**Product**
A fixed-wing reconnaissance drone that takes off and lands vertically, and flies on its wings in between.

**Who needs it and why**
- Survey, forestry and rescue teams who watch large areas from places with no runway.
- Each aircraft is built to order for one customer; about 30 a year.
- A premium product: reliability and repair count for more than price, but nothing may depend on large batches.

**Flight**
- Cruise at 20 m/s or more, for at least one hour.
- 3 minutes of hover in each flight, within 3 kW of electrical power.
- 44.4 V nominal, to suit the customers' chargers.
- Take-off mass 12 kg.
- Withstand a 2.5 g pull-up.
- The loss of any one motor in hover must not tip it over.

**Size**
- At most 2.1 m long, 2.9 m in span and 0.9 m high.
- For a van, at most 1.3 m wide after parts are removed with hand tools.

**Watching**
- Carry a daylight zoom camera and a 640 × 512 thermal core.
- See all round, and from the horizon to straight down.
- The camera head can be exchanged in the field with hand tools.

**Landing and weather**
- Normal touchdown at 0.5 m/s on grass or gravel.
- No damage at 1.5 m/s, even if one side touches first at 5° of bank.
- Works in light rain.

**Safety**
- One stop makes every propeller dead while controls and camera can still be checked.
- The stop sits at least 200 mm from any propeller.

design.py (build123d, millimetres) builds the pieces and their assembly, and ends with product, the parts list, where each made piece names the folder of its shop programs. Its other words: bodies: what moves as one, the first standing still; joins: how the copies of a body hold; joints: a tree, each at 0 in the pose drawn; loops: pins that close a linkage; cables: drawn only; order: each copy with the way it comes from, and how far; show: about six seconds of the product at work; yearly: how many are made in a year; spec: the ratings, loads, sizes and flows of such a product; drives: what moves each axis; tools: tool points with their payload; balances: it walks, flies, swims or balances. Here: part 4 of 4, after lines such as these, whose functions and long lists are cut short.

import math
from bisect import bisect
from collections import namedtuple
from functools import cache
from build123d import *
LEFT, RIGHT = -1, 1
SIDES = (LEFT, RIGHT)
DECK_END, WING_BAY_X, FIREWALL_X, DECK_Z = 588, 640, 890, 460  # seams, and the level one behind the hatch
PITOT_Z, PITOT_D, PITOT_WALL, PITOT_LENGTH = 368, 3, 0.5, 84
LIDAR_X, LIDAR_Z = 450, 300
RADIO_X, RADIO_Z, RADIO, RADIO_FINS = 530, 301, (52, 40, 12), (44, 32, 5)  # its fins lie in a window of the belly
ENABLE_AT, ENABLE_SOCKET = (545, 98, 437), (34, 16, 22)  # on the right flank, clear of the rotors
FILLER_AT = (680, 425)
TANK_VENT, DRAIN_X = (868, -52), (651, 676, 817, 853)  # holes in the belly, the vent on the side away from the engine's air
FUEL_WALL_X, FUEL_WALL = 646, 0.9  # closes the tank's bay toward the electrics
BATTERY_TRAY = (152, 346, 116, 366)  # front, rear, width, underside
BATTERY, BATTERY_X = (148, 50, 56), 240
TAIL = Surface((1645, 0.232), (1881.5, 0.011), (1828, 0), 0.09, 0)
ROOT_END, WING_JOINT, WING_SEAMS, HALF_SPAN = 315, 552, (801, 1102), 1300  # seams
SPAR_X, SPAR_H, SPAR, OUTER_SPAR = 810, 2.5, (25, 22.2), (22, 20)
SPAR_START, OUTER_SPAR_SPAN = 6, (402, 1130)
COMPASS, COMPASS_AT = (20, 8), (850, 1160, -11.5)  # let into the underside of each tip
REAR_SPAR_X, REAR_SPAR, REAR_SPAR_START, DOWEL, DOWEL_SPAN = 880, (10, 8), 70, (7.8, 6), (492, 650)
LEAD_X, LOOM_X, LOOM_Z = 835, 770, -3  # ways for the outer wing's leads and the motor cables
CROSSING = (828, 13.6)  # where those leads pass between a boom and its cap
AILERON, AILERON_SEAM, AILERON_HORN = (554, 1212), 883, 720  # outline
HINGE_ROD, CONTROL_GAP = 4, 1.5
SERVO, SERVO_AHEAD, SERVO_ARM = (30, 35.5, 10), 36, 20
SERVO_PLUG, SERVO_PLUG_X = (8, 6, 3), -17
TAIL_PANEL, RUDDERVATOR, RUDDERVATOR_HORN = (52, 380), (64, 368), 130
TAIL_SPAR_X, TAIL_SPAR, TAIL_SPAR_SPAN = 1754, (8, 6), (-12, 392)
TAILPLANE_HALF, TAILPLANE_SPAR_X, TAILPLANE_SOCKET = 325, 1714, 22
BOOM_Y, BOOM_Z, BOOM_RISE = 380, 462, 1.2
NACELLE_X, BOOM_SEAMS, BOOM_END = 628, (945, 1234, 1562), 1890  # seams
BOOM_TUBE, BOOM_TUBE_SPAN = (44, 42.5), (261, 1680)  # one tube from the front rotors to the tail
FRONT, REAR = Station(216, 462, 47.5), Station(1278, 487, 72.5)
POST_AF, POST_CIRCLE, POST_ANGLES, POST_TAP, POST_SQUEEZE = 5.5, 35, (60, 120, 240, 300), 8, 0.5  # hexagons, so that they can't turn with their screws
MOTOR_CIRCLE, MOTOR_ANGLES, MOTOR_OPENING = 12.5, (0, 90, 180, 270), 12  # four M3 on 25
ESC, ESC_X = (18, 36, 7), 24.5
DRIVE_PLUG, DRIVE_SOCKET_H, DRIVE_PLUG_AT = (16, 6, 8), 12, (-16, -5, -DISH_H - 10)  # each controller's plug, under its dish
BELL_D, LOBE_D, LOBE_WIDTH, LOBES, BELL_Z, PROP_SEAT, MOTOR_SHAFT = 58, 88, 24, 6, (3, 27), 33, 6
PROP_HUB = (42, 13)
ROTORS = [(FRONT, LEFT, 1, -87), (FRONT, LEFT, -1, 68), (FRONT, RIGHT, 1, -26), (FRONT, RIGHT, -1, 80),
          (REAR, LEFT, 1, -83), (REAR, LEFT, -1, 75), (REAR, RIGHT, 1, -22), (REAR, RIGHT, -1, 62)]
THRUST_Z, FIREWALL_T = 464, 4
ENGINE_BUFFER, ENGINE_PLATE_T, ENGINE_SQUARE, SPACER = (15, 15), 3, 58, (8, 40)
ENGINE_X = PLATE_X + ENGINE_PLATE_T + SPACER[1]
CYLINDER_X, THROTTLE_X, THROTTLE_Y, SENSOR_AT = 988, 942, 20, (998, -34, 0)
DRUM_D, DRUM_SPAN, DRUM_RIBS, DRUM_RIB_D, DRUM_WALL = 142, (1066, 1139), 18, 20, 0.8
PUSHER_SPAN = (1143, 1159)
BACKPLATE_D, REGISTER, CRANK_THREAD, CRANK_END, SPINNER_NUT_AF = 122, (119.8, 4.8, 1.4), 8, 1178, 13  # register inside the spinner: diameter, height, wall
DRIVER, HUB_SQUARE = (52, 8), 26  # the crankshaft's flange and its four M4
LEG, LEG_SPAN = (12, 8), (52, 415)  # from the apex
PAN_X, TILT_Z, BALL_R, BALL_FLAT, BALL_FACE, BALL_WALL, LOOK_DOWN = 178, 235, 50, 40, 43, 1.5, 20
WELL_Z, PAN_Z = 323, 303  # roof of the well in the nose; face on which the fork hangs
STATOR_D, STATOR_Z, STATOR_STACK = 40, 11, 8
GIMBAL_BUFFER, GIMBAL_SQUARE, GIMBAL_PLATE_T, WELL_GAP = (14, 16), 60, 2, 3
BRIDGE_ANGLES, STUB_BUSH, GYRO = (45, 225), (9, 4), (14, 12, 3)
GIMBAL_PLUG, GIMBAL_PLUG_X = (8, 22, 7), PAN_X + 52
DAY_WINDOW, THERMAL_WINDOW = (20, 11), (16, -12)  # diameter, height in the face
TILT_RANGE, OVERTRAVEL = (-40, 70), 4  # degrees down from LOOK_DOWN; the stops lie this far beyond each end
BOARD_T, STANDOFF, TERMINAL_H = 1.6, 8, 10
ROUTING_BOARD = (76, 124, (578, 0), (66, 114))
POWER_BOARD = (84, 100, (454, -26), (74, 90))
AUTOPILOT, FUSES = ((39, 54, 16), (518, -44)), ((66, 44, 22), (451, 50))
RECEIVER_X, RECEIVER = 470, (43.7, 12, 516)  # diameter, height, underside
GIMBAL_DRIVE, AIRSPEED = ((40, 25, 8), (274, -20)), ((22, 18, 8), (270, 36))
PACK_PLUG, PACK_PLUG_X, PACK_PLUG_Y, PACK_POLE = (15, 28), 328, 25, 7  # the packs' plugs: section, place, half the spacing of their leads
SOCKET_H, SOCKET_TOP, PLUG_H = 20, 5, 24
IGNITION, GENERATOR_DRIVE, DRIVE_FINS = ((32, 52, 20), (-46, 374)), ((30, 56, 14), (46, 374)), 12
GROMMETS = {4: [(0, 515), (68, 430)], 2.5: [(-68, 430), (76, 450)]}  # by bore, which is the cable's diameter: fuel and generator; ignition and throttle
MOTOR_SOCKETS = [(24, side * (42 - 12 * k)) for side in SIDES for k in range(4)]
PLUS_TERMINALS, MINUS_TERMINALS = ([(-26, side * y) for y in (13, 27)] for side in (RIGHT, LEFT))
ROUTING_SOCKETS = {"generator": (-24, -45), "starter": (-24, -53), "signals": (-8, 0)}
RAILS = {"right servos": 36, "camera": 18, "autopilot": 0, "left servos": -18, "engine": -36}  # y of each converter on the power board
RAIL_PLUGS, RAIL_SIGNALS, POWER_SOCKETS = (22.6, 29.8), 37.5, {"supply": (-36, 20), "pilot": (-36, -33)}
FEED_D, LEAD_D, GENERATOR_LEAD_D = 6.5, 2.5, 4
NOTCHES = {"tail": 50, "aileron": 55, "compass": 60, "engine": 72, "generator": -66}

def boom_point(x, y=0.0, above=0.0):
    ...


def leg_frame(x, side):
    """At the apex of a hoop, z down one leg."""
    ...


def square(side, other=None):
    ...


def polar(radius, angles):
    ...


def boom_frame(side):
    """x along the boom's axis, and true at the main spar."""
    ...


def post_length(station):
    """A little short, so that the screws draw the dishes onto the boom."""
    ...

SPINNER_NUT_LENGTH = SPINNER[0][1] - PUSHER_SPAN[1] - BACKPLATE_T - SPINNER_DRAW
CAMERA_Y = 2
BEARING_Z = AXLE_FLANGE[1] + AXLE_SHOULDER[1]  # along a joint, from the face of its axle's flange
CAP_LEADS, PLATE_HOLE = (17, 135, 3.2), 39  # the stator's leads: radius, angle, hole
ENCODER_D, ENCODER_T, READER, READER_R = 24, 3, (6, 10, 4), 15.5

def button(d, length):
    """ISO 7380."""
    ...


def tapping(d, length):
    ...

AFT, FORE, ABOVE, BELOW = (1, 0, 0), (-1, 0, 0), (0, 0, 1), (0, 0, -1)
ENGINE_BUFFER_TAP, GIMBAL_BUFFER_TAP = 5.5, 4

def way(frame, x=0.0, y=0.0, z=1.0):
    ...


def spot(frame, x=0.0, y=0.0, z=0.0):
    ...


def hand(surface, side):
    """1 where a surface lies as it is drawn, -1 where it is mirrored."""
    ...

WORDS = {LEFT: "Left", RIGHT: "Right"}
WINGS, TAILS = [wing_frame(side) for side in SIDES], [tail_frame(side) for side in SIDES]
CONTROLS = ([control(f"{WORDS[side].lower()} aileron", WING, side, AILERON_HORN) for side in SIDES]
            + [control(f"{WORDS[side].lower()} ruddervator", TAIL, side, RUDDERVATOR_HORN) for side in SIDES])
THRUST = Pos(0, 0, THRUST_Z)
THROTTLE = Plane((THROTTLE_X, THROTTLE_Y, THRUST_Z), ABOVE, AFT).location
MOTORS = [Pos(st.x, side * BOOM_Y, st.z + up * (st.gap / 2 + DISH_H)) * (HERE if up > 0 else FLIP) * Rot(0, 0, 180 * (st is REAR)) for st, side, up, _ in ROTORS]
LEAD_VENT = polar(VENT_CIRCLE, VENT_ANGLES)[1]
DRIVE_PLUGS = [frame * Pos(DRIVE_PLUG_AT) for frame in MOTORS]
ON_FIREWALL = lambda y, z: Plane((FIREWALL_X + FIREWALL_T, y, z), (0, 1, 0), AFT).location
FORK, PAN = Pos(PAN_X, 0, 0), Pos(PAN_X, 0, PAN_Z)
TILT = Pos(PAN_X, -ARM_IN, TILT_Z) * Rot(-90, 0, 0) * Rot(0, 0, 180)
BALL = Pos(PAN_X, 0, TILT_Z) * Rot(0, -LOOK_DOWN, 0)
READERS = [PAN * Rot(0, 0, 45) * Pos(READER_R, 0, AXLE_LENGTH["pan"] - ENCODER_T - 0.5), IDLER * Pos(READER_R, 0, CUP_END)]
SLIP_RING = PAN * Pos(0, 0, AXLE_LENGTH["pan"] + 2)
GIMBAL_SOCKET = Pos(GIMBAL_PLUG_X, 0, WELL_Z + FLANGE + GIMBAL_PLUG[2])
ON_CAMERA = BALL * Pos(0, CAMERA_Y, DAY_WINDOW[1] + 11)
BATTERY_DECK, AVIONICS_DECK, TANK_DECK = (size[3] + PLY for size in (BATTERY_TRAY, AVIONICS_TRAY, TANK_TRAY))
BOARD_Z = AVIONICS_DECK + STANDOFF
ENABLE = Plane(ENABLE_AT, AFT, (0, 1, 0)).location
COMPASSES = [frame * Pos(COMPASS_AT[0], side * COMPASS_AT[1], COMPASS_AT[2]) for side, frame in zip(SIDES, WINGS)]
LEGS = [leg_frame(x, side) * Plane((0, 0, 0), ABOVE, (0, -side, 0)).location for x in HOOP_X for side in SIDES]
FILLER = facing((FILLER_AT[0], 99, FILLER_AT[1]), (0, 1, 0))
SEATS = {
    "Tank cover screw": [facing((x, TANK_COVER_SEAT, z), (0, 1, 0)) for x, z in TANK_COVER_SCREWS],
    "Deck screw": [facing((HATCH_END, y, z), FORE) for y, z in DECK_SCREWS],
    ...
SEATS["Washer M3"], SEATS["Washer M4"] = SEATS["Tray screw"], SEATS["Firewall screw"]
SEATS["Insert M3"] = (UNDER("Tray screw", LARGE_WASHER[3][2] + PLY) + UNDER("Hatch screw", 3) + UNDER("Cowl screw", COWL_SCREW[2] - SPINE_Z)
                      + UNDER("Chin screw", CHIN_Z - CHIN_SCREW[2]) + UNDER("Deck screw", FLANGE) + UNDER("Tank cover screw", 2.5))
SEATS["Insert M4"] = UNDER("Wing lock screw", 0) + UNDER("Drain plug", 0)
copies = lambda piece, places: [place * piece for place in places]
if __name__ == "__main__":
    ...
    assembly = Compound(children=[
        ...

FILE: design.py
        *copies(button(3, 10), SEATS["Housing screw"]),  # Housing screw
        *copies(button(3, 6), SEATS["Axle screw"]),  # Axle screw
        *copies(tapping(2.2, 6.5), SEATS["Cover screw"]),  # Cover screw
        *copies(tapping(2.2, 9.5), SEATS["Long cover screw"]),  # Long cover screw
        *copies(tapping(2.2, 6.5), SEATS["Shell screw"]),  # Shell screw
    ])


# ---------------------------------------------------------------- the product

def some(name, *numbers):
    return [f"{name}-{k}" for k in numbers]


def every(name, count=None):
    return some(name, *range(1, (count or len(SEATS[name])) + 1))


def made(name, material, finish):
    return {name: {"folder": name.lower().replace(" ", "_"), "material": material, "finish": finish}}


def bought(name, finish, material, grams, *threads):
    return {"bought": name, "finish": finish, "material": material, "grams": grams, **({"threads": list(threads)} if threads else {})}


def thread(d, start, end, male=False):
    return {"male": male, "d": d, "pitch": {3: 0.5, 4: 0.7, 6: 1, 8: 1.25}[d], "from": list(start), "to": list(end)}


def carbon(size, length, more=""):
    grams = round(math.pi / 4 * (size[0] ** 2 - size[1] ** 2) * length * 0.00155)
    return bought(f"roll-wrapped carbon tube {size[0]} x {size[1]}, cut to {length:.0f}{more}", "black plastic", "carbon fibre epoxy", grams)


def hex_post(station):
    half = post_length(station) / 2
    return bought(f"hexagon standoff M3 x {2 * half:.0f} female-female, 5.5 across flats", "black anodised", "aluminium", round(0.14 * half, 1),
                  *[thread(3, (0, 0, end * half), (0, 0, end * (half - POST_TAP))) for end in SIDES])


def buffer_threads(size, d, deep):
    return thread(d, (0, 0, 0), (0, 0, deep)), thread(d, (0, 0, size[1]), (0, 0, size[1] - deep))


PALE, DARK, BLACK = "#e6e4e0 paint", "#2a2a2c paint", "black plastic"
HANDED = ("wing root", "root trailing edge", "nacelle", "boom fairing", "inner wing", "middle wing", "wing tip", "inner aileron", "outer aileron", "tail cone",
          "tail panel", "ruddervator", "front strut", "rear strut", "skid nose", "skid middle", "skid tail", "fork cover")
PRINTED = {PALE: ["Wing bay", "Wing deck", "Avionics bay", "Avionics deck", "Nose", "Hatch", "Engine bay", "Cowl", "Tank cover", "Rotor saddle", "Tail apex", "Tailplane",
                  "Gimbal fork", "Ball front", "Ball back", *(f"{word} {name}" for name in HANDED for word in WORDS.values())],
           DARK: ["Boom sleeve", "Boom head"], "#77777a paint": ["Inner hinge", "Outer hinge"], "white plastic": ["Slip ring bridge"]}
ALUMINIUM = {"black anodised": ["Motor dish", "Wing joiner"], "#77777a paint": ["Root plate"],
             "aluminium": ["Engine plate", "Throttle bracket", "Backplate", "Gimbal plate", "Motor housing", "Housing cap", "Bearing cup", "Rotor spacer",
                           "Pan axle", "Tilt axle", "Idler axle", "Pitot holder"]}
LIFT_MOTOR = "brushless outrunner motor 5015, 150 KV, 12S, 13 A, 21 A peak, 33 N, sensorless, lobed fan bell, M6 shaft"
ENGINE = "fan-cooled two-stroke petrol engine 26 cc, 1.8 kW, with hood, muffler, crank sensor and starter motor-generator 48 V 350 W"
WING_SERVO = "digital wing servo 30 x 10, 8 V, 1.2 A, 2.5 A peak, metal gears, potentiometer, 1 N m, with plug"
TORQUE_MOTOR = "frameless gimbal motor, stator 40, bore 17, 12 V, 0.1 N m"
ENCODER = "magnetic encoder ring and reader 24, bore 17, absolute"
PACK_CONNECTOR = "two-pole battery plug and socket, 8 mm contacts, keyed, anti-spark, 60 V 110 A, 180 A peak"
ENABLE_CONNECTOR = "motor-enable plug and socket, 8 mm contacts and a pilot pair, anti-spark, 60 V 110 A, 180 A peak"
DRIVE_CONNECTOR, GIMBAL_CONNECTOR = "plug and socket XT30 (2+2), keyed, 15 A, 30 A peak", "latching plug and socket, keyed, 30 ways, 2 A"
WING_CONNECTOR, DRILLED = "round plug and socket 12, keyed, 8 ways, 3 A", " and drilled"
CAPSULE = "slip ring capsule 12.5, 18 ways, 2 A"
LOCKED = {"ISO7380 M3x5": ["Board screw", "Gimbal buffer screw", "Motor screw"], "ISO7380 M3x6": ["Standoff screw", "Axle screw"],
          "ISO7380 M3x8": ["Hatch screw", "Deck screw", "Chin screw", "Tank cover screw", "Tray screw", "Post screw", "Bracket screw"], "ISO7380 M3x10": ["Housing screw"],
          "ISO7380 M3x16": ["Cowl screw"], "ISO7380 M4x8": ["Engine plate screw"], "ISO7380 M4x10": ["Firewall screw", "Spinner screw"],
          "ISO7380 M4x16": ["Wing lock screw"], "ISO7380 M4x25": ["Hub screw"], "ISO4762 M4x50": ["Engine screw"]}  # a nylon patch on those that are undone in the field
SCREWS = {**{f"{standard}, thread lock": names for standard, names in LOCKED.items()}, "ISO7380 M4x6": ["Drain plug"],
          "TAPPING 2.2x6.5": ["Servo tray screw", "Cover screw", "Shell screw"], "TAPPING 2.2x9.5": ["Long cover screw"], "TAPPING 2.9x6.5": ["Strut screw"],
          "INSERT M3x5": ["Insert M3"], "INSERT M4x5": ["Insert M4"], "INSERT M6x9": ["Insert M6"],
          "ISO7089 M6": ["Propeller washer"], "ISO7040 M6": ["Propeller nut"], "BEARING 6803": ["Bearing inner ring", "Bearing outer ring"]}
length_of = lambda span: span[1] - span[0]

pieces = {name: {"bought": standard} for standard, names in SCREWS.items() for name in names}
for name in ("Hatch screw", "Cowl screw", "Chin screw", "Strut screw", "Drain plug", "Cover screw", "Long cover screw", "Spinner screw", "Wing lock screw", "Tank cover screw", "Propeller nut", "Propeller washer"):
    pieces[name]["finish"] = "stainless steel"  # out in the weather
for material, finishes in (("PA12", PRINTED), ("aluminium 6061-T6", ALUMINIUM), ("aluminium 3003-H14", {PALE: ["Spinner"]}),
                           ("plywood", {"birch": ["Battery tray", "Avionics tray", "Tank tray", "Firewall"], PALE: ["Servo tray"]}), ("FR4", {"green plastic": ["Routing board", "Power board"]}),
                           ("alloy steel 42CrMo4", {"zinc steel": ["Crown"]}), ("stainless steel 304", {"stainless steel": ["Pitot tube"]}),
                           ("stainless spring steel 301", {"stainless steel": ["Aileron pushrod", "Ruddervator pushrod"]})):
    for finish, names in finishes.items():
        for name in names:
            pieces |= made(name, material, finish)
pieces |= {
    **{f"{word} boom": carbon(BOOM_TUBE, length_of(BOOM_TUBE_SPAN), f", notched{DRILLED}") for word in WORDS.values()},
    "Boom cap": bought("pultruded carbon strip 16 x 2, cut to 129", BLACK, "carbon fibre epoxy", 6.4),
    "Spar band": bought("woven aramid tape 24 wide, wound wet in epoxy", "yellow plastic", "fabric", 3.2),
    "Leg": bought(f"pultruded glass-fibre tube 12 x 8, cut to {length_of(LEG_SPAN)}{DRILLED}", "white plastic", "glass fibre epoxy", 44),
    "Front post": hex_post(FRONT), "Rear post": hex_post(REAR),
    "Centre spar": carbon(SPAR, WING_JOINT - SPAR_START, DRILLED), "Outer spar": carbon(OUTER_SPAR, length_of(OUTER_SPAR_SPAN), DRILLED),
    "Rear spar": carbon(REAR_SPAR, WING_JOINT - REAR_SPAR_START),
    "Wing dowel": carbon(DOWEL, length_of(DOWEL_SPAN)), "Tail spar": carbon(TAIL_SPAR, length_of(TAIL_SPAR_SPAN)), "Tailplane spar": carbon(TAIL_SPAR, 2 * (TAILPLANE_HALF + TAILPLANE_SOCKET)),
    "Aileron rod": carbon((HINGE_ROD, 2.5), length_of(AILERON) + 8), "Ruddervator rod": carbon((HINGE_ROD, 2.5), length_of(TAIL_PANEL)),
    "Motor base": bought(LIFT_MOTOR, DARK, "aluminium", 22, *[thread(3, (x, y, 0), (x, y, 4)) for x, y in polar(MOTOR_CIRCLE, MOTOR_ANGLES)]),
    "Motor windings": bought(LIFT_MOTOR, "copper", "copper", 92), "Motor bearing": bought(LIFT_MOTOR, "steel", "steel", 3),
    "Motor bell": bought(LIFT_MOTOR, "aluminium", "aluminium", 58, thread(MOTOR_SHAFT, (0, 0, PROP_SEAT + PROP_HUB[1] - 1), (0, 0, PROP_SEAT + PROP_HUB[1] + 10), True)),
    "Speed controller": bought("potted brushless speed controller 12S 25 A, DShot, current sensor", BLACK, "epoxy", 12),
    "Drive socket": bought(DRIVE_CONNECTOR, BLACK, "PA6", 2), "Drive plug": bought(DRIVE_CONNECTOR, BLACK, "PA6", 2),
    "Upper propeller": bought("carbon propeller 372 mm, anticlockwise", DARK, "carbon fibre epoxy", 28),
    "Lower propeller": bought("carbon propeller 372 mm, clockwise", DARK, "carbon fibre epoxy", 28),
    "Pusher propeller": bought("carbon pusher propeller 400 mm x 8 inch", DARK, "carbon fibre epoxy", 52),
    "Engine": bought(ENGINE, "aluminium", "aluminium", 520, *[thread(4, (ENGINE_X, y, z), (ENGINE_X + 8, y, z)) for y, z in square(ENGINE_SQUARE)]),
    "Crankshaft": bought(ENGINE, "steel", "steel", 155, thread(CRANK_THREAD, (PUSHER_SPAN[1], 0, 0), (CRANK_END, 0, 0), True)),
    "Propeller driver": bought(ENGINE, "aluminium", "aluminium", 41, *[thread(4, (x, y, DRIVER[1]), (x, y, 0)) for x, y in square(HUB_SQUARE)]),
    "Crank bearing": bought(ENGINE, "steel", "steel", 30), "Muffler": bought(ENGINE, "dark grey paint", "steel", 76), "Throttle lever": bought(ENGINE, "steel", "steel", 4),
    "Cooling hood": bought(ENGINE, "aluminium", "aluminium", 50), "Cooling fan": bought(ENGINE, "aluminium", "aluminium", 35),
    "Generator housing": bought(ENGINE, "chrome", "aluminium", 148), "Generator stator": bought(ENGINE, "copper", "copper", 200), "Generator rotor": bought(ENGINE, "steel", "steel", 97),
    "Spinner nut": bought("spinner adapter nut M8 to M4, 13 across flats", "aluminium", "aluminium", 20, thread(CRANK_THREAD, (0, 0, 0), (0, 0, 22)),
                          thread(4, (0, 0, SPINNER_NUT_LENGTH), (0, 0, SPINNER_NUT_LENGTH - 12))),
    "Engine buffer": bought("rubber buffer mount 15 x 15 M4, two tapped holes", "black rubber", "rubber", 7, *buffer_threads(ENGINE_BUFFER, 4, ENGINE_BUFFER_TAP)),
    "Gimbal buffer": bought("hollow silicone damper 14 x 16 M3, 3 N/mm, two tapped holes", "black rubber", "silicone", 2.5, *buffer_threads(GIMBAL_BUFFER, 3, GIMBAL_BUFFER_TAP)),
    "Ignition module": bought("capacitor-discharge ignition 8 V 1 A, with crank sensor input and a cut-off that opens on loss of signal", "aluminium", "aluminium", 85),
    "Tank": bought("petrol tank 1.1 l with stopper, clunk and vent", "white plastic", "HDPE", 95), "Filler valve": bought("fuel filler valve 12", "aluminium", "aluminium", 8),
    "Battery": bought("lithium polymer pack 6S 22.2 V 6 Ah 25C, 50C peak, with protection and thermistor", "dark blue plastic", "lithium polymer", 800),
    "Battery strap": bought("hook-and-loop strap 20 x 400", BLACK, "fabric", 6), "Tank strap": bought("hook-and-loop strap 20 x 400", BLACK, "fabric", 6),
    "Battery socket": bought(PACK_CONNECTOR, BLACK, "PA6", 16), "Battery plug": bought(PACK_CONNECTOR, BLACK, "PA6", 18),
    "Fuse holder": bought("bolt-down fuse holder 58 V with minus bar, fuses 100 A and 10 A", BLACK, "PA6", 60),
    "Grommet": bought("push-in rubber grommet for an 8 mm hole, 8 x 4, 4 mm panel", "black rubber", "rubber NBR", 0.6) | {"flexible": True},
    "Small grommet": bought("push-in rubber grommet for a 6.5 mm hole, 6.5 x 2.5, 4 mm panel", "black rubber", "rubber NBR", 0.4) | {"flexible": True},
    "Lead grommet": bought("push-in rubber grommet for a 10 mm hole, 10 x 8, 1.5 mm panel", "black rubber", "rubber NBR", 0.2) | {"flexible": True},
    "Washer M3": bought("large washer ISO7093 M3, 9 x 0.8", "zinc steel", "steel", 0.35), "Washer M4": bought("large washer ISO7093 M4, 12 x 1", "zinc steel", "steel", 0.8),
    "Enable socket": bought(ENABLE_CONNECTOR, BLACK, "PA6", 20), "Enable plug": bought(ENABLE_CONNECTOR, "red plastic", "PA6", 19),
    "Wing socket": bought(WING_CONNECTOR, BLACK, "PA6", 3), "Wing plug": bought(WING_CONNECTOR, BLACK, "PA6", 3),
    "Gimbal socket": bought(GIMBAL_CONNECTOR, BLACK, "PA6", 1.5), "Gimbal plug": bought(GIMBAL_CONNECTOR, BLACK, "PA6", 2),
    "Autopilot": bought("autopilot 5 V 3 W with inertial sensors, barometer and 16 outputs", BLACK, "ABS", 40),
    "Radio": bought("video and telemetry radio 2.4 GHz, 12 V 6 W, with aerials and cooling fins", "aluminium", "aluminium", 58),
    "Generator drive": bought("starter-generator controller and charger 50 V 350 W, potted, with cooling fins", "aluminium", "aluminium", 62),
    "Gimbal drive": bought("two-axis brushless gimbal controller 12 V 2 A, with gyro and encoder inputs and a 5 V output", BLACK, "ABS", 12),
    "Camera gyro": bought("three-axis gyro and accelerometer 5 V", BLACK, "epoxy", 1),
    "Airspeed sensor": bought("differential pressure sensor 5 V", BLACK, "ABS", 4), "Height sensor": bought("laser height sensor 5 V 0.6 W", BLACK, "ABS", 11),
    "Satellite receiver": bought("satellite receiver 5 V 0.5 W", BLACK, "ABS", 26), "Compass": bought("potted three-axis compass 5 V, CAN", BLACK, "epoxy", 4),
    "Standoff": bought("hexagon standoff M3 x 8 female-female, 5.5 across flats", "brass", "brass", 1.2, thread(3, (0, 0, 0), (0, 0, STANDOFF))),
    "Engine spacer": bought("aluminium round spacer M4 x 40, plain, outside 8", "aluminium", "aluminium", 3.9),
    "Servo": bought(WING_SERVO, BLACK, "aluminium", 26), "Servo arm": bought(WING_SERVO, "white plastic", "PA6", 2), "Servo plug": bought(WING_SERVO, BLACK, "PA6", 0.5),
    "Pushrod keeper": bought("push-on retaining clip for 2 mm wire", "steel", "spring steel", 0.1),
    "Gimbal stator": bought(TORQUE_MOTOR, "copper", "copper", 60), "Gimbal rotor": bought(TORQUE_MOTOR, "steel", "steel", 22),
    "Encoder ring": bought(ENCODER, "steel", "steel", 5), "Encoder reader": bought(ENCODER, BLACK, "epoxy", 1),
    "Slip ring": bought(CAPSULE, BLACK, "ABS", 6), "Slip ring stub": bought(CAPSULE, "brass", "brass", 2),
    "Circlip": bought("shaft circlip DIN 471 17 x 1, groove 16.2 x 1.1", "blackened spring steel", "spring steel", 0.833) | {"flexible": True},
    "Stub bush": bought("soft rubber sleeve 9 x 5 x 4, 40 Shore A", "black rubber", "rubber NBR", 0.2),
    "Cable bush": bought("nylon cable bush 12.5 x 10 x 16", "white plastic", "PA6", 0.8),
    "Daylight camera": bought("zoom camera block 12 V 3 W", BLACK, "aluminium", 62), "Thermal camera": bought("thermal camera core 640 x 512, 5 V 1 W", BLACK, "aluminium", 24),
}

ROTOR_NAMES = [f"{'front' if st is FRONT else 'rear'} {WORDS[side].lower()} {'upper' if up > 0 else 'lower'} rotor" for st, side, up, _ in ROTORS]
BLADES = [f"{'Upper' if up > 0 else 'Lower'} propeller-{k // 2 + 1}" for k, (_, _, up, _) in enumerate(ROTORS)]
SURFACES = ([[f"{word} inner aileron-1", f"{word} outer aileron-1", f"Aileron rod-{k}"] for k, word in enumerate(WORDS.values(), 1)]
            + [[f"{word} ruddervator-1"] for word in WORDS.values()])
PUSHRODS, SERVO_TRAYS = every("Aileron pushrod", 2) + every("Ruddervator pushrod", 2), every("Servo tray", 4)
THROWS, THROTTLE_THROW = (20, 20, 25, 25), 35

bodies = {"airframe": ["Wing bay-1"],
          "pusher": ["Crankshaft-1", "Propeller driver-1", "Generator rotor-1", "Cooling fan-1", "Pusher propeller-1", "Backplate-1", "Spinner nut-1", "Spinner-1", "Spinner screw-1", *every("Hub screw")],
          "throttle": ["Throttle lever-1", "Servo arm-5"],
          "fork": ["Gimbal fork-1", "Left fork cover-1", "Right fork cover-1", "Pan axle-1", "Tilt axle-1", "Idler axle-1", "Circlip-1", "Slip ring-1", *every("Cover screw"),
                   *every("Long cover screw"), *every("Axle screw"), *every("Bearing inner ring", 4), *every("Rotor spacer", 2), *every("Gimbal rotor", 2), *every("Encoder ring", 2),
                   *every("Cable bush", 2)],
          "ball": ["Ball front-1", "Ball back-1", "Daylight camera-1", "Thermal camera-1", "Camera gyro-1", "Motor housing-2", "Gimbal stator-2", "Bearing cup-1", "Encoder reader-2",
                   *some("Bearing outer ring", 3, 4), *every("Shell screw")]}


def hinge(name, on, moves, point, axis, limits=None):
    return {"name": name, "type": "hinge", "on": on, "moves": moves, "at": list(point), "axis": list(axis), **({"range": list(limits)} if limits else {})}


def drive(joint, fixed, moving, rated, peak, speed):
    return {"joint": joint, "by": [fixed, moving], "rated": rated, "peak": peak, "speed": speed}


joints = [hinge("pusher", "airframe", "pusher", (PUSHER_SPAN[0], 0, THRUST_Z), AFT),
          hinge("throttle", "airframe", "throttle", spot(THROTTLE), (0, 1, 0), (-THROTTLE_THROW, THROTTLE_THROW)),
          hinge("pan", "airframe", "fork", spot(PAN), ABOVE), hinge("tilt", "fork", "ball", spot(BALL), (0, -1, 0), TILT_RANGE)]
drives = [drive("pusher", "Engine-1", "Crankshaft-1", 1.6, 2, 54000), drive("throttle", "Servo-5", "Servo arm-5", 0.5, 1, 400),
          drive("pan", "Gimbal stator-1", "Gimbal rotor-1", 0.1, 0.28, 120), drive("tilt", "Gimbal rotor-2", "Gimbal stator-2", 0.1, 0.28, 120)]
loops = []
for k, (name, frame) in enumerate(zip(ROTOR_NAMES, MOTORS), 1):
    bodies[name] = [f"Motor bell-{k}", BLADES[k - 1], f"Propeller washer-{k}", f"Propeller nut-{k}"]
    joints.append(hinge(name, "airframe", name, spot(frame), ABOVE))
    drives.append(drive(name, f"Motor windings-{k}", f"Motor bell-{k}", 0.8, 1.3, 32400))
for k, (c, throw) in enumerate(zip(CONTROLS, THROWS), 1):
    arm, link, axis = f"{c.name} servo", f"{c.name} pushrod", way(c.horn, 0, 1, 0)
    bodies |= {c.name: SURFACES[k - 1], arm: [f"Servo arm-{k}"], link: [PUSHRODS[k - 1], *some("Pushrod keeper", 2 * k - 1, 2 * k)]}
    joints += [hinge(arm, "airframe", arm, spot(c.shaft), axis, (-throw, throw)), hinge(c.name, "airframe", c.name, spot(c.horn), axis, (-throw, throw)),
               hinge(link, arm, link, spot(c.pushrod), axis, (-throw, throw))]
    loops.append({"between": [link, c.name], "at": list(spot(c.horn, z=-SERVO_ARM)), "axis": list(axis)})
    drives.append(drive(arm, f"Servo-{k}", f"Servo arm-{k}", 0.5, 1, 400))


def join(how, base, *others):
    return [[other, base, how] for other in others]


# Inserts are melted in, not pressed; the boxed electronics sit on foam tape that peels off, and the straps run through slots in their trays, not in glue
joins = [*join("glue", "Wing bay-1", "Wing deck-1", "Avionics bay-1", "Engine bay-1", "Firewall-1", "Tank tray-1", "Filler valve-1"),
         *join("glue", "Wing deck-1", "Avionics bay-1", "Engine bay-1", "Firewall-1", "Wing joiner-1"),
         *join("glue", "Avionics deck-1", "Satellite receiver-1"), *join("press", "Avionics deck-1", *some("Insert M3", 10, 11)),
         *join("glue", "Firewall-1", "Ignition module-1", "Generator drive-1"), *join("glue", "Engine bay-1", "Firewall-1", "Crown-2"),
         *join("glue", "Avionics bay-1", "Nose-1", "Height sensor-1", "Radio-1", "Enable socket-1", "Crown-1"),
         *join("glue", "Avionics tray-1", "Autopilot-1", "Fuse holder-1"), *join("glue", "Battery tray-1", *every("Battery socket", 2), "Gimbal drive-1", "Airspeed sensor-1"),
         *join("glue", "Nose-1", "Gimbal socket-1"), *join("glue", "Pitot holder-1", "Pitot tube-1"), *join("glue", "Throttle bracket-1", "Servo-5"),
         *join("press", "Avionics bay-1", *some("Insert M3", 1, 2, 3, 4, 14, 15)), *join("press", "Nose-1", *some("Insert M3", 5, 6, 7, 8, 9), "Insert M6-1"),
         *join("press", "Engine bay-1", *some("Insert M3", 12, 13)), *join("press", "Wing bay-1", *some("Insert M3", 16, 17)),
         *[pair for strap_copy in every("Battery strap", 2) for pair in join("tie", strap_copy, *every("Battery", 2)) + join("glue", "Battery tray-1", strap_copy)],
         *[pair for strap_copy in every("Tank strap", 2) for pair in join("tie", strap_copy, "Tank-1") + join("glue", "Tank tray-1", strap_copy)],
         *join("glue", "Tailplane spar-1", *every("Tailplane", 2)),
         *join("glue", "Slip ring bridge-1", "Stub bush-1", "Encoder reader-1"), *join("glue", "Stub bush-1", "Slip ring stub-1"),
         *join("glue", "Daylight camera-1", "Camera gyro-1"), *join("glue", "Housing cap-1", "Bearing outer ring-2"),
         *join("glue", "Motor housing-1", "Bearing outer ring-1", "Gimbal stator-1"), *join("glue", "Motor housing-2", "Bearing outer ring-3", "Gimbal stator-2"),
         *join("glue", "Pan axle-1", "Gimbal rotor-1", "Encoder ring-1", "Slip ring-1", *some("Bearing inner ring", 1, 2)),
         *join("glue", "Tilt axle-1", "Gimbal rotor-2", "Cable bush-1", "Bearing inner ring-3"),
         *join("glue", "Idler axle-1", "Encoder ring-2", "Cable bush-2", "Bearing inner ring-4"),
         *join("glue", "Bearing cup-1", "Bearing outer ring-4", "Encoder reader-2"),
         *join("glue", "Ball front-1", "Motor housing-2", "Bearing cup-1", "Daylight camera-1", "Thermal camera-1"),
         *[[f"Speed controller-{k}", f"Motor dish-{k}", "glue"] for k in range(1, len(ROTORS) + 1)]]
for k, (pushrod_copy, tray_copy) in enumerate(zip(PUSHRODS, SERVO_TRAYS), 1):
    joins += join("glue", tray_copy, f"Servo-{k}") + join("clamp", pushrod_copy, *some("Pushrod keeper", 2 * k - 1, 2 * k))
for k, word in enumerate(WORDS.values(), 1):
    own, twin = lambda name: f"{word} {name}-1", lambda name: f"{name}-{k}"
    joins += [*join("glue", twin("Centre spar"), "Wing joiner-1", twin("Spar band"), "Wing deck-1", own("wing root"), own("nacelle"), own("boom")),
              *join("glue", twin("Rear spar"), "Wing deck-1", own("wing root"), own("nacelle"), own("boom")),
              *join("glue", own("wing root"), "Wing bay-1", "Wing deck-1", own("root trailing edge"), own("nacelle")), *join("glue", own("root trailing edge"), "Engine bay-1", twin("Root plate")),
              *join("glue", own("boom"), own("nacelle"), own("boom fairing"), twin("Rotor saddle"), own("tail cone"), twin("Boom sleeve"), twin("Boom head")),
              *join("glue", own("nacelle"), twin("Boom cap"), own("boom fairing"), twin("Wing socket")), *join("press", own("nacelle"), twin("Insert M4")),
              *join("glue", twin("Boom head"), *some("Drive socket", 2 * k - 1, 2 * k), *some("Front post", *range(4 * k - 3, 4 * k + 1))),
              *join("glue", twin("Rotor saddle"), *some("Drive socket", 2 * k + 3, 2 * k + 4), *some("Rear post", *range(4 * k - 3, 4 * k + 1))),
              *join("glue", own("wing tip"), twin("Compass")),
              *join("glue", twin("Outer spar"), own("inner wing"), own("middle wing"), own("wing tip")),
              *join("glue", own("inner wing"), twin("Wing dowel"), twin("Wing plug"), twin("Inner hinge")),
              *join("glue", own("middle wing"), own("inner wing"), own("wing tip"), twin("Outer hinge")),
              *join("glue", twin("Aileron rod"), own("inner aileron"), own("outer aileron")), *join("glue", own("inner aileron"), own("outer aileron")),
              *join("glue", twin("Tail spar"), "Tail apex-1", own("tail panel"), own("tail cone")),
              *join("glue", own("tail panel"), "Tail apex-1", own("tail cone"), twin("Ruddervator rod")), *join("glue", own("tail cone"), "Tailplane spar-1"),
              *join("glue", twin("Leg"), "Crown-1", own("front strut"), own("skid middle")), *join("glue", f"Leg-{k + 2}", "Crown-2", own("rear strut"), own("skid tail")),
              *join("glue", own("front strut"), "Crown-1"), *join("glue", own("rear strut"), "Crown-2"),
              *join("glue", own("front strut"), "Avionics bay-1", own("skid middle")), *join("glue", own("rear strut"), "Engine bay-1", own("skid tail")),
              *join("glue", own("skid middle"), own("skid nose"), own("skid tail")),
              *join("press", own("skid nose"), f"Insert M4-{1 + 2 * k}"), *join("press", own("skid tail"), f"Insert M4-{2 + 2 * k}")]


def put(copies, source=None, travel=20):
    return {"put": [copies] if isinstance(copies, str) else copies, **({"from": list(source), "travel": travel} if source else {})}


def lead(copies, *moves):
    """Round corners; the moves are counted from its place outward."""
    return {"put": [copies] if isinstance(copies, str) else copies, "path": [list(move) for move in moves]}


def drive_in(name, *numbers, travel=12):
    """Screws or inserts that all point one way."""
    numbers = numbers or range(1, len(SEATS[name]) + 1)
    return put(some(name, *numbers), way(SEATS[name][numbers[0] - 1]), travel)


def aside(name, steps, source, travel):
    return [{"group": name, "steps": steps}, put("@" + name, source, travel)]


def tied(name):
    return {"put": every(name, 2), "in_place": "tied"}


def linkage(k):
    c = CONTROLS[k - 1]
    up, across = way(c.tray), way(c.tray, 0, c.hand, 0)
    return [*aside(f"{c.name} servo", [put(SERVO_TRAYS[k - 1]), put([f"Servo-{k}", f"Servo arm-{k}", f"Servo plug-{k}"], up, 30)], -up, 20), drive_in("Servo tray screw", 2 * k - 1, 2 * k),
            put(PUSHRODS[k - 1], across, 12), put(some("Pushrod keeper", 2 * k - 1, 2 * k), -across, 6)]


def lift_drive(k):
    out, four = way(MOTORS[k - 1]), range(4 * k - 3, 4 * k + 1)
    motor = [f"Motor base-{k}", f"Motor windings-{k}", f"Motor bell-{k}", *some("Motor bearing", 2 * k - 1, 2 * k)]
    return [put(f"Drive plug-{k}", out, 30),
            *aside(f"lift drive {k}", [put(f"Motor dish-{k}"), put(f"Lead grommet-{k}", out), put(motor, out), drive_in("Motor screw", *four), put(f"Speed controller-{k}", -out)], out, 25), drive_in("Post screw", *four, travel=30)]


def bearing(k):
    return [f"Bearing inner ring-{k}", f"Bearing outer ring-{k}"]


def gimbal_motor(k, axle_copy, bearing_number, along):
    return [put(f"Motor housing-{k}"), put(bearing(bearing_number), -along, 8), put(axle_copy, -along, 45), put(f"Rotor spacer-{k}", along, 35),
            put([f"Gimbal stator-{k}", f"Gimbal rotor-{k}"], along, 30)]


ALONG_BOOM, TO_LEFT, TO_RIGHT = way(boom_frame(RIGHT), 1, 0, 0), (0, -1, 0), (0, 1, 0)
BEHIND_BALL = way(BALL, 1, 0, 0)
OUTBOARD = [way(frame, 0, side, 0) for side, frame in zip(SIDES, WINGS)]
ENGINE_SET = ["Engine-1", "Crankshaft-1", "Propeller driver-1", *every("Crank bearing", 2), "Muffler-1", "Cooling hood-1", "Cooling fan-1", "Throttle lever-1", "Generator housing-1", "Generator stator-1", "Generator rotor-1"]
# Cables and hoses are drawn in before each section is bonded
order = [
    put("Wing bay-1"), put("Filler valve-1", TO_RIGHT, 25), drive_in("Insert M3", 16, 17), *aside("tank", [put("Tank tray-1"), put("Tank-1", ABOVE), tied("Tank strap")], ABOVE, 120),
    *aside("wing deck", [put("Wing deck-1"), lead("Wing joiner-1", (30, 0, 0), (0, 0, -40)), put("Centre spar-1", OUTBOARD[0], 110), put("Centre spar-2", OUTBOARD[1], 110),
                         {"put": every("Spar band", 2), "in_place": "wound"}], ABOVE, 20),
    *aside("firewall", [put("Firewall-1"), put(every("Grommet", 2) + every("Small grommet", 2), AFT), put(["Ignition module-1", "Generator drive-1", *every("Engine buffer", 4)], AFT),
                        drive_in("Washer M4"), drive_in("Firewall screw")], AFT, 40),
    put("Engine bay-1", AFT, 40), drive_in("Insert M3", 12), drive_in("Insert M3", 13), put("Tank cover-1", TO_RIGHT), drive_in("Tank cover screw"),
    *aside("power unit", [put("Engine plate-1"), put("Throttle bracket-1", AFT), drive_in("Bracket screw"),
                          put(["Servo-5", "Servo arm-5", "Servo plug-5"], AFT, 40), put(every("Engine spacer", 4), AFT, 45),
                          lead(ENGINE_SET, (0, -4.5, 0), (50, 0, 0)), drive_in("Engine screw", travel=55)], AFT, 200), drive_in("Engine plate screw", travel=240),
    *aside("avionics bay", [put("Avionics bay-1"), drive_in("Insert M3", 1, 2, 3, 4, travel=90), drive_in("Insert M3", 14, 15), put(["Height sensor-1", "Radio-1"], ABOVE, 170),
                            *aside("avionics", [put("Avionics tray-1"), put(every("Standoff", 8), ABOVE), drive_in("Standoff screw"), put(["Routing board-1", "Power board-1"], ABOVE),
                                                drive_in("Board screw"), put(["Autopilot-1", "Fuse holder-1"], ABOVE)], ABOVE, 90),
                            drive_in("Washer M3", 1, 2, 3, 4, travel=90), drive_in("Tray screw", 1, 2, 3, 4, travel=90), put("Enable socket-1", TO_RIGHT, 25)], FORE, 60),
    *aside("nose", [put("Nose-1"), drive_in("Insert M3", 5, 6, 7, 8, 9, travel=8), put("Insert M6-1", FORE),
                    put([*every("Gimbal buffer", 4), "Gimbal socket-1"], ABOVE, 150), drive_in("Gimbal buffer screw", 1, 2, 3, 4),
                    lead("Gimbal plate-1", (0, 0, 20), (30, 0, 0), (0, 0, 120)), drive_in("Gimbal buffer screw", 5, 6, 7, 8, travel=130)], FORE, 20),
    *[step for k in (1, 2) for step in aside(f"hoop {k}", [put(f"Crown-{k}"), *[put(f"Leg-{2 * k - j}", way(LEGS[2 * k - j - 1], 1, 0, 0), 55) for j in (1, 0)]], BELOW, 40)]]
tail = [put("Tail apex-1")]
for k, (side, word) in enumerate(WORDS.items(), 1):
    own, twin = lambda name: f"{word} {name}-1", lambda name: f"{name}-{k}"
    leg, outboard, down_tail = way(leg_frame(0, side)), way(WINGS[k - 1], 0, side, 0), way(TAILS[k - 1], 0, side, 0)
    order += [put([own("front strut"), own("rear strut")], leg, 400), drive_in("Strut screw", *range(4 * k - 3, 4 * k + 1), travel=20),
              *aside(f"{word} skid", [put(own("skid middle")), put(own("skid nose"), FORE), put(own("skid tail"), AFT), drive_in("Insert M4", 1 + 2 * k, 2 + 2 * k),
                                      drive_in("Drain plug", 2 * k - 1, 2 * k)], leg, 70),
              put(twin("Rear spar"), outboard, 110), put(own("wing root"), outboard, 490), put(own("root trailing edge"), outboard, 40), put(twin("Root plate"), ABOVE),
              *aside(f"{word} boom", [put(own("nacelle")), drive_in("Insert M4", k), put(twin("Wing socket"), outboard), put(own("boom"), ALONG_BOOM, 700), put(twin("Boom cap"), ALONG_BOOM, 210),
                                      put(own("boom fairing"), ALONG_BOOM, 760), put(twin("Rotor saddle"), ALONG_BOOM, 470),
                                      put(twin("Boom sleeve"), -ALONG_BOOM, 380), put(twin("Boom head"), -ALONG_BOOM, 50),
                                      put(some("Drive socket", 2 * k - 1, 2 * k + 3), ABOVE, 30), put(some("Drive socket", 2 * k, 2 * k + 4), BELOW, 30)], outboard, 250)]
    tail += [put(twin("Tail spar"), down_tail),
             *aside(f"{word} tail panel", [put(own("tail panel")), put(own("ruddervator"), AFT, 70), put(twin("Ruddervator rod"), down_tail, 335), *linkage(2 + k)], down_tail, 400),
             put(own("tail cone"), down_tail, 70)]
tail += aside("tailplane", [put("Tailplane spar-1"), put("Tailplane-1", TO_LEFT, 350), put("Tailplane-2", TO_RIGHT, 350)], BELOW, 110)
order += [*aside("tail", tail, ALONG_BOOM, 140), put(every("Front post", 8) + every("Rear post", 8), ABOVE, 100), *[step for k in (2, 1, 4, 3, 6, 5, 8, 7) for step in lift_drive(k)]]
for k, (side, word) in enumerate(WORDS.items(), 1):
    own, twin = lambda name: f"{word} {name}-1", lambda name: f"{name}-{k}"
    outboard, horn = way(WINGS[k - 1], 0, side, 0), CONTROLS[k - 1].horn
    order += [*aside(f"{word} outer wing", [put(twin("Outer spar")), put(own("inner wing"), outboard, 590), put([twin("Wing dowel"), twin("Wing plug")], -outboard, 105),
                                            put(own("middle wing"), outboard, 340), put(own("wing tip"), outboard, 90), put(twin("Compass"), -way(WINGS[k - 1])),
                                            put([twin("Inner hinge"), twin("Outer hinge")], way(horn, 1, 0, 0), 30),
                                            put(own("inner aileron"), way(horn, 1, 0, 0), 40), put(own("outer aileron"), way(WINGS[k - 1]), 30),
                                            put(twin("Aileron rod"), way(horn, 0, -side, 0), 670), *linkage(k)], outboard, 160),
              drive_in("Wing lock screw", k, travel=20)]
order += [
    *aside("gimbal", [
        put("Gimbal fork-1"),
        *aside("pan motor", [*gimbal_motor(1, "Pan axle-1", 1, way(PAN)), put("Housing cap-1", ABOVE), put(bearing(2), ABOVE), put("Circlip-1", ABOVE), put("Encoder ring-1", ABOVE),
                             put(["Slip ring-1", "Slip ring stub-1"], ABOVE, 25),
                             *aside("bridge", [put("Slip ring bridge-1"), put("Encoder reader-1", way(READERS[0], 0, 1, 0))], ABOVE, 25), drive_in("Housing screw", 5, 6), put("Stub bush-1", ABOVE)], ABOVE, 25),
        drive_in("Axle screw", 1, 2, 3),
        *aside("ball", [put("Ball front-1"), put(["Daylight camera-1", "Thermal camera-1"], BEHIND_BALL, 55), put("Camera gyro-1", BEHIND_BALL, 30),
                        *aside("tilt motor", [*gimbal_motor(2, "Tilt axle-1", 3, way(TILT)), put("Cable bush-1", TO_LEFT)], BEHIND_BALL, 50),
                        *aside("idler", [put("Bearing cup-1"), put(bearing(4), TO_RIGHT, 8), put("Idler axle-1", TO_RIGHT), put("Cable bush-2", TO_RIGHT),
                                         put(["Encoder ring-2", "Encoder reader-2"], TO_LEFT)], BEHIND_BALL, 40),
                        put("Ball back-1", BEHIND_BALL, 50), drive_in("Shell screw", travel=35)], BELOW, 100),
        drive_in("Axle screw", 4, 5, 6), drive_in("Axle screw", 7, 8, 9), put("Left fork cover-1", TO_LEFT), put("Right fork cover-1", TO_RIGHT),
        drive_in("Cover screw", 1, 2, 3), drive_in("Cover screw", 4, 5, 6), drive_in("Long cover screw", 1), drive_in("Long cover screw", 2)], BELOW, 70),
    drive_in("Housing screw", 1, 2, 3, 4, travel=130), put("Gimbal plug-1", ABOVE, 130),
    *aside("battery tray", [put("Battery tray-1"), put(every("Battery socket", 2), ABOVE, 25), put(["Gimbal drive-1", "Airspeed sensor-1"], BELOW)], ABOVE, 120),
    drive_in("Washer M3", 5, 6, 7, 8, travel=110), drive_in("Tray screw", 5, 6, 7, 8, travel=110),
    {"group": "avionics deck", "steps": [put("Avionics deck-1"), drive_in("Insert M3", 10, 11), put("Satellite receiver-1", BELOW, 70)]},
    lead("@avionics deck", (-6, 0, 0), (0, 0, 120)), drive_in("Deck screw"),
    put("Battery-1", ABOVE, 100), put("Battery-2", ABOVE, 100), tied("Battery strap"), put(every("Battery plug", 2), ABOVE, 80), put("Hatch-1", ABOVE, 70), drive_in("Hatch screw", travel=20),
    *aside("probe", [put("Pitot holder-1"), put("Pitot tube-1", FORE, 30)], FORE, 30),
    put("Cowl-1", AFT, 180), drive_in("Cowl screw", travel=20), drive_in("Chin screw"), put("Pusher propeller-1", AFT, 40), put("Backplate-1", AFT), drive_in("Hub screw", travel=30),
    put("Spinner nut-1", AFT), put("Spinner-1", AFT, 65), drive_in("Spinner screw")]
for first, source in ((1, ABOVE), (2, BELOW)):
    four = range(first, len(ROTORS) + 1, 2)
    order += [put(BLADES[first - 1::2], source, 30), put(some("Propeller washer", *four), source), put(some("Propeller nut", *four), source)]
order.append(put("Enable plug-1", TO_RIGHT, 15))


def cable(d, *corners, finish="black rubber", on=("airframe", "airframe")):
    """Straight runs from corner to corner, rounded to a little over three diameters. on: the body of its run, and of its far end."""
    points = [Vector(corner) for corner in corners]
    runs = [(b - a).normalized() for a, b in zip(points, points[1:])]
    stops = [(points[0], runs[0])]
    for corner, before, after in zip(points[1:], runs, runs[1:]):
        reach = max(3.1 * d * math.tan(math.radians(before.get_angle(after)) / 2), d / 2)
        stops += [(corner - before * reach, before), (corner + after * reach, after)]
    stops.append((points[-1], runs[-1]))
    return {"d": d, "finish": finish, "through": [[on[k == len(stops) - 1], [round(v, 2) for v in point], [round(v, 4) for v in run]] for k, (point, run) in enumerate(stops)]}


def rise(base, x, y, top, floor):
    """Down from the height top to a socket at x, y on a board or unit."""
    return [(base[0] + x, base[1] + y, top), (base[0] + x, base[1] + y, floor)]


def notch(y):
    return [(FUEL_WALL_X - 12, y, DECK_Z), (FUEL_WALL_X + 16, y, DECK_Z)]

def through_firewall(y, z, ahead=14, behind=14):
    return [(FIREWALL_X - ahead, y, z), (FIREWALL_X + FIREWALL_T + behind, y, z)]


RED, FUEL = "red rubber", "yellow rubber"
routing = lambda socket, top: rise(ROUTING_BOARD[2], *ROUTING_SOCKETS.get(socket, socket), top, BOARD_Z + BOARD_T)
terminal = lambda place, top: rise(ROUTING_BOARD[2], *place, top, BOARD_Z + BOARD_T + TERMINAL_H)
power = lambda socket, top: rise(POWER_BOARD[2], *POWER_SOCKETS.get(socket, socket), top, BOARD_Z + BOARD_T)
rail = lambda name, k, top: power((RAIL_PLUGS[k], RAILS[name] + 1), top)
autopilot = lambda x, y, top: rise(AUTOPILOT[1], x, y, top, AVIONICS_DECK + AUTOPILOT[0][2])
cables = []
for k, (side, wing, tail_place) in enumerate(zip(SIDES, WINGS, TAILS)):
    y, servos, in_wing = side * BOOM_Y, f"{WORDS[side].lower()} servos", lambda x, s, z=SPAR_H: spot(wing, x, side * s, z)
    into_boom = lambda x, lane, z: [in_wing(x, BOOM_Y - 40, LOOM_Z + 0.9), boom_point(x, lane, z)]
    # Lift drives: the front pair takes the first two lanes of the loom
    front, rear = (sorted((m, m + 1), key=lambda m: side * spot(DRIVE_PLUGS[m]).Y) for m in (2 * k, 2 * k + 4))
    for j, m in enumerate(front + rear):
        x, socket, up = LOOM_X - 12 + 7 * j, MOTOR_SOCKETS[4 * k + j], ROTORS[m][2]
        end, turn = spot(DRIVE_PLUGS[m], z=-DRIVE_SOCKET_H), spot(DRIVE_PLUGS[m], z=-DRIVE_SOCKET_H - 3.7 * FEED_D)
        in_boom = ([*into_boom(x, end.Y, 5), boom_point(FRONT.x + 110, end.Y, -up * 11), boom_point(FRONT.x + 35, end.Y, -up * 14)] if j < 2
                   else [*into_boom(x, end.Y, 0), boom_point(SPAR_X, end.Y, -7), boom_point(REAR_SPAR_X + 40, end.Y, -7)])
        cables.append(cable(FEED_D, *routing(socket, DECK_Z)[::-1], notch(socket[1])[1], in_wing(x, abs(socket[1]), LOOM_Z), *in_boom, turn, end))
    # Servos, each with a loop of slack by which its tray comes out, and the compass
    sign, aileron, rudder, x = hand(TAIL, side), CONTROLS[k].tray, CONTROLS[2 + k].tray, LOOM_X + 15
    at_plug = lambda tray, sign: [spot(tray, SERVO_PLUG_X - SERVO_AHEAD, sign * y, 0) for y in (-61, -4.5 - SERVO[1] - SERVO_PLUG[1])]
    to_notch = lambda name: [(ROUTING_BOARD[2][0], side * NOTCHES[name], DECK_Z), notch(side * NOTCHES[name])[1]]
    cables.append(cable(LEAD_D, *rail(servos, 1, 446)[::-1], *to_notch("tail"), (x, side * NOTCHES["tail"], 464), in_wing(x, 72, LOOM_Z), *into_boom(x, y - side * 12, 0),
                        boom_point(SPAR_X, y - side * 12, -9), *[boom_point(1400 + 40 * n, y - side * 12 * (-1) ** n, -9) for n in range(5)], boom_point(BOOM_TUBE_SPAN[1] + 8, y),
                        *[spot(tail_place, x, sign * s, z) for x, s, z in ((1735, 0, 11), (1762, 0, 11), (1775, 8, 3), (1775, 45, -1))], *at_plug(rudder, sign)))
    for dx, start, name in ((-1.3, rail(servos, 0, 450), "aileron"), (1.3, autopilot(14, 4 * side, 454), "compass")):
        cables.append(cable(LEAD_D, *start[::-1], *to_notch(name), (LEAD_X + 3 + dx, side * NOTCHES[name] * 0.8, 447), in_wing(LEAD_X + 3 + dx, 70), in_wing(LEAD_X + 3 + dx, BOOM_Y - 28, 6),
                            *[in_wing(CROSSING[0] + dx, BOOM_Y + ds, CROSSING[1]) for ds in (-15, 15)], in_wing(LEAD_X + 3 + dx, BOOM_Y + 28, 6),
                            in_wing(LEAD_X + 10 + dx, 520), in_wing(LEAD_X + 10 + dx, WING_JOINT - 16)))
    cables += [cable(LEAD_D, *[in_wing(LEAD_X + x, s) for x, s in ((12, WING_JOINT + 14), (12, 578), (34, 592), (6, 614), (28, 632), (28, 652))], *at_plug(aileron, side)),
               cable(LEAD_D, *[in_wing(LEAD_X + x, s) for x, s in ((8, WING_JOINT + 14), (0, 600), (2, 700))], in_wing(COMPASS_AT[0], 1100), spot(COMPASSES[k], z=COMPASS[1] + 8), spot(COMPASSES[k], z=COMPASS[1]))]
    for pole, finish in ((-PACK_POLE, RED), (PACK_POLE, "black rubber")):
        y = side * PACK_PLUG_Y + pole
        cables.append(cable(6, (282, y, BATTERY_DECK + BATTERY[2]), (282, y, 448), *rise((PACK_PLUG_X, y), 0, 0, 448, BATTERY_DECK + SOCKET_TOP + PLUG_H), finish=finish))
# In each dish: three phases to the motor, and a tail with slack to the plug
vent, esc_face, (plug_x, plug_y, plug_z) = LEAD_VENT, ESC_X - ESC[0] / 2, DRIVE_PLUG_AT
for frame in MOTORS:
    for n in (-1, 0, 1):
        cables += [cable(2.4, *[spot(frame, *point) for point in ((esc_face, 12 + 2.5 * n, -6), (vent[0], vent[1] + 2.5 * n, -9), (vent[0], vent[1] + 2.5 * n, 7))]),
                   cable(2.4 if n else 1.5, *[spot(frame, *point) for point in ((esc_face, -12 + 2.2 * n, -6), (4, -24 + 2.2 * n, -8), (plug_x + 4 * n, -24 + 2.2 * n, -9.5),
                                                                                (plug_x + 4 * n, plug_y, -9.5), (plug_x + 4 * n, plug_y, plug_z + DRIVE_PLUG[2]))], finish=RED if n > 0 else "black rubber")]
# The main path: the packs' link, then plus and minus side by side
under_pack = lambda y: rise((PACK_PLUG_X, y), 0, 0, 331, BATTERY_DECK + SOCKET_TOP - SOCKET_H)
(fuse_x, fuse_y), fuse_z = FUSES[1], AVIONICS_DECK + FUSES[0][2] / 2
fuse_in, fuse_out, plus_y, minus_y = fuse_x - FUSES[0][0] / 2, fuse_x + FUSES[0][0] / 2, fuse_y + 3, fuse_y - 8
enable = lambda x, y: spot(ENABLE, x, y, -ENABLE_SOCKET[2])
cables += [cable(7, *under_pack(-PACK_PLUG_Y - PACK_POLE)[::-1], *under_pack(PACK_PLUG_Y + PACK_POLE), finish=RED),
           *[cable(7, *under_pack(side * (PACK_PLUG_Y - PACK_POLE))[::-1], (374, y, 331), (374, y, fuse_z), (fuse_in, y, fuse_z), finish=finish)
             for side, y, finish in ((RIGHT, plus_y, RED), (LEFT, minus_y, "black rubber"))],
           cable(7, (fuse_out, plus_y, fuse_z), (enable(-7, 0).X - 12, plus_y, fuse_z), (enable(-7, 0).X, plus_y, ENABLE_AT[2]), enable(-7, 0), finish=RED)]
for plus, minus, up in zip(PLUS_TERMINALS, MINUS_TERMINALS, (2.6, -2.6)):  # two leads to each pole
    cables += [cable(5, enable(7, -up), *terminal(plus, ENABLE_AT[2] + up), finish=RED),
               cable(5, (fuse_out, minus_y - up, fuse_z), (fuse_out + 16, minus_y - up, fuse_z), (528, 22 - up, 424 - up), *terminal(minus, 424 - up))]
drive_edge, under_tray, radio_top = GIMBAL_DRIVE[1][0] - GIMBAL_DRIVE[0][0] / 2, BATTERY_TRAY[3] - 4.5, RADIO_Z + RADIO[2]
behind_drive, airspeed_edge = drive_edge + GIMBAL_DRIVE[0][0], AIRSPEED[1][0] + AIRSPEED[0][0] / 2
stator_lead, on_plug = polar(CAP_LEADS[0], [CAP_LEADS[1]])[0], lambda y, top: rise((GIMBAL_PLUG_X, y), 0, 0, top, spot(GIMBAL_SOCKET).Z + GIMBAL_PLUG[2])
through_fork = lambda side, x, z: [(PAN_X + x, side * y, height) for y, height in ((2, spot(SLIP_RING).Z - 22), (2, PAN_Z - 10), (52, PAN_Z - 10), (52, TILT_Z + z))]
(fuel_hole, generator_hole), (ignition_hole, throttle_hole) = GROMMETS.values()
ignition = lambda y, z, deep: spot(ON_FIREWALL(*IGNITION[1]), y, z, deep)
generator_drive = lambda y, z, deep: spot(ON_FIREWALL(*GENERATOR_DRIVE[1]), y, z, deep)
up_window = lambda x, y, top: [(AUTOPILOT[1][0] + x, y, 355), (AUTOPILOT[1][0] + x, y, top)]
cables += [
    # Supply and signals on the avionics tray
    cable(4, *rise(FUSES[1], -24, -14, 422, AVIONICS_DECK + FUSES[0][2])[::-1], *power("supply", 422), finish=RED),
    cable(2, enable(-14, -4), (enable(-14, -4).X, 62, 441), (500, 40, 441), *power("pilot", 441)),
    cable(2.5, *rail("autopilot", 0, 414)[::-1], *autopilot(-13, 18, 414)), cable(3, *routing("signals", 416)[::-1], *autopilot(14, 22, 416)),
    *[cable(2, *power((RAIL_SIGNALS, RAILS[name]), 408)[::-1], *autopilot(-14, y, 408)) for name, y in (("right servos", 24), ("left servos", 0), ("engine", -18))],
    cable(2, *routing("starter", 408)[::-1], *autopilot(14, -14, 408)),
    # Sensors and radio
    cable(2.5, (RECEIVER_X, 8, RECEIVER[2]), (RECEIVER_X, 8, 495), *autopilot(0, 0, 490)),
    cable(2.5, (LIDAR_X, 0, LIDAR_Z + 12), (LIDAR_X, 0, 345), *up_window(-10, 0, 418), *autopilot(-6, 22, 418)),
    cable(2.5, (RADIO_X - 8, 0, radio_top), (RADIO_X - 8, 0, 418), *autopilot(4, 22, 418)),
    cable(2.5, (RADIO_X - 20, 8, radio_top), (RADIO_X - 20, 8, 426), *rail("camera", 1, 426)),
    cable(4, (PITOT_LENGTH, 0, PITOT_Z), (100, 0, PITOT_Z), (150, 38, under_tray), (airspeed_edge - AIRSPEED[0][0], 38, under_tray), finish="clear"),
    cable(2.5, (airspeed_edge, 42, under_tray), (305, 42, 352), (350, 0, 352), (384, 0, 360), (384, 0, 434), *autopilot(-6, 8, 434)),
    # Engine: generator, ignition, throttle and fuel
    cable(GENERATOR_LEAD_D, *routing("generator", DECK_Z)[::-1], (600, NOTCHES["generator"], DECK_Z), notch(NOTCHES["generator"])[1], (720, -50, 438), (770, 50, 438),
          *through_firewall(*generator_hole, 30, 14), generator_drive(22, 15, GENERATOR_DRIVE[0][2] - 3)),
    cable(4, generator_drive(28, 0, 7), generator_drive(43, 0, 7) + Vector(4, -2, 0), (960, 70, 400), (1010, 66, 445), (1040, 50, 456), (DRUM_SPAN[0], 50, 456)),
    cable(LEAD_D, *rail("engine", 0, 438)[::-1], (ROUTING_BOARD[2][0], -NOTCHES["engine"], DECK_Z), notch(-NOTCHES["engine"])[1], *through_firewall(*ignition_hole, 40, 12), ignition(-22, 16, 12)),
    cable(LEAD_D, *rail("engine", 1, 464)[::-1], (ROUTING_BOARD[2][0], NOTCHES["engine"], 464), *notch(NOTCHES["engine"]), (740, NOTCHES["engine"], 445), (830, 76, 445), *through_firewall(*throttle_hole, 16, 16),
          *[spot(THROTTLE, SERVO_PLUG_X, y, 0) for y in (-58, -4.5 - SERVO[1] - SERVO_PLUG[1])]),
    cable(4, ignition(-4, -6, 20), ignition(-4, -6, 40), (CYLINDER_X, -50, 350), (CYLINDER_X, -7, 350)),
    cable(2.5, ignition(-16, 6, 20), ignition(-16, 6, 40), (SENSOR_AT[0], -62, THRUST_Z), spot(THRUST, *SENSOR_AT)),
    cable(4, (850, 4, 386), (876, 4, 386), *through_firewall(*fuel_hole, 16, 36), (930, 0, THRUST_Z + 13), finish=FUEL),
    cable(4, (850, -5, 391), (TANK_VENT[0] - 3, -5, 391), (TANK_VENT[0] - 3, -5, 520), (*TANK_VENT, 520), (*TANK_VENT, 315), finish=FUEL),  # its riser stands above the tank
    cable(4, spot(FILLER, z=-20), (FILLER_AT[0], 58, FILLER_AT[1]), (846, 58, 400), (846, 11, 386), finish=FUEL),
    # Gimbal: power, video and the autopilot's link to its controller, and from there by one plug
    cable(2.5, (behind_drive, -8, under_tray), (305, -3, 355), (366, -6, 355), (366, -6, 430), *rail("camera", 0, 430)),
    cable(2.5, (behind_drive, -12, under_tray), (305, -6, 350), (380, -9, 350), (380, -9, 426), *autopilot(-6, -8, 426)),
    cable(2.5, (behind_drive, -26, under_tray), (302, -26, under_tray), (318, -44, 352), (400, -44, 345), (RADIO_X - 16, -12, 335), (RADIO_X - 16, -12, radio_top)),
    cable(4, spot(GIMBAL_SOCKET, 0, -GIMBAL_PLUG[1] / 2, -3.5), (GIMBAL_PLUG_X, -26, 328.5), (GIMBAL_PLUG_X + 8, -26, under_tray - 1), (drive_edge, -26, under_tray - 1)),
    cable(2.5, *on_plug(0, 360.5)[::-1], (PAN_X, 0, 360.5), spot(SLIP_RING, z=6.1)),
    cable(2.5, *on_plug(7, 357)[::-1], (200, 22, 357), spot(PAN, *stator_lead, 54), spot(PAN, *stator_lead, BEARING_Z + STATOR_Z + STATOR_STACK + 3.6)),
    cable(1.5, *on_plug(-7, 352)[::-1], spot(READERS[0], 0, -18, 2), spot(READERS[0], 0, -READER[1] / 2, 2)),
    cable(2.5, *through_fork(RIGHT, 0, 2), spot(BALL, 0, CAMERA_Y + 11, 2), on=("fork", "ball")),
    cable(1.5, *through_fork(RIGHT, 2.2, -1), spot(BALL, 2.2, 20, -1), spot(ON_CAMERA, 2.2, 18, 1.5), spot(ON_CAMERA, 2.2, GYRO[1] / 2, 1.5), on=("fork", "ball")),
    cable(2.5, *[spot(BALL, x, CAMERA_Y + 5, z) for x, z in ((2, 0), (2, THERMAL_WINDOW[1]), (-11, THERMAL_WINDOW[1]))], on=("ball", "ball")),
    *[cable(1.5, *through_fork(LEFT, x, -3), spot(BALL, x, -4, -3), spot(BALL, 8 + x, -4, -14), spot(BALL, 8 + x, -13.4, -14), on=("fork", "ball")) for x in (-1.7, 0, 1.7)],
    cable(1.5, spot(READERS[1], z=READER[2]), (PAN_X + 12, CAMERA_Y + 11, TILT_Z + 9), on=("ball", "ball")),
]

HOVER, CRUISE = {name: 360 * up for name, (_, _, up, _) in zip(ROTOR_NAMES, ROTORS)}, [f"{c.name} servo" for c in CONTROLS]
spun = lambda turns: {name: turns * angle for name, angle in HOVER.items()}
product = {
    "name": "Twin-boom VTOL reconnaissance drone",
    "yearly": 30,
    "pieces": pieces, "bodies": bodies, "joins": joins, "joints": joints, "loops": loops, "drives": drives, "order": order,
    "tools": [{"on": "Daylight camera-1", "at": list(spot(BALL, -BALL_FACE, CAMERA_Y, DAY_WINDOW[1])), "payload_kg": 0}],  # the cameras are the payload
    "balances": True,  # it flies
    # 44.4 V: two 6S packs in series, by 110 A (180 A peak) plugs and 16 mm2 leads to the fuse holder. Plus goes on through a 100 A fuse and the enable plug, minus beside it,
    #   each by two 8 mm2 leads to two 85 A terminals on the routing board. The eight motors take 68 A in hover, 101 A at rated and 163 A at peak torque (0.064 N m/A).
    #   Each 25 A speed controller has two 2.5 mm2 cores and a signal pair in one sleeve, a plug under its dish, and three 1.5 mm2 phases to its sensorless motor.
    #   The starter-generator's controller hangs on the routing board by a 15 A fuse, behind the enable plug, and charges the packs with 350 W; its command runs in the same sleeve.
    # The enable plug is the stop: it cuts the lift motors and the starter, and its pilot contacts cut the engine's rail, so that no propeller can turn.
    #   It is drawn by a cord from outside the rotors. The power board is fed ahead of it through a 10 A fuse, so that controls and camera are checked with the rotors dead.
    # 8 V 5 A, twice, from the power board: aileron and ruddervator of one side, 2.5 A each at peak, each on a plug of its own that also carries the autopilot's signal.
    # 8 V 5 A from the power board: throttle servo, and the ignition (1 A), with the autopilot's kill line in its lead and the crank sensor on a lead of its own.
    # 5 V 3 A from the power board: autopilot, and by its ports the satellite receiver, both compasses, height sensor and airspeed sensor.
    # 12 V 3 A from the power board: radio and gimbal controller. The controller has the autopilot's link, drives the pan motor and reads its encoder through the gimbal's plug,
    #   and reaches the tilt motor, tilt encoder, the gyro on the camera and both cameras through the slip ring.
    # Cores that run together are drawn as one cable
    "cables": cables,
    "show": [{"move": spun(3), "seconds": 1.5, "steady": True},
             {"move": {**spun(6), "pusher": 1080, "throttle": 30, "pan": 70, "tilt": 40}, "seconds": 1.5, "steady": True},
             {"move": {"pusher": 1800, **dict(zip(CRUISE, THROWS)), "pan": -70, "tilt": 65}, "seconds": 1.2, "steady": True},
             {"move": {"pusher": 2520, **{name: -throw for name, throw in zip(CRUISE, THROWS)}, "pan": -120, "tilt": -20}, "seconds": 1.2, "steady": True},
             {"move": {**spun(8), "pusher": 2880, "throttle": 0, **dict.fromkeys(CRUISE, 0), "pan": 0, "tilt": 0}, "seconds": 1, "steady": True}],
    "spec": {"grams": 12000, "size": [BOOM_END, 2 * HALF_SPAN, None], "volts": 44.4, "watts": 3000,
             "hot": {"Engine-1": 170, "Muffler-1": 250}},  # cylinder head and exhaust at full throttle; crankcase and carburettor stay under 80
}
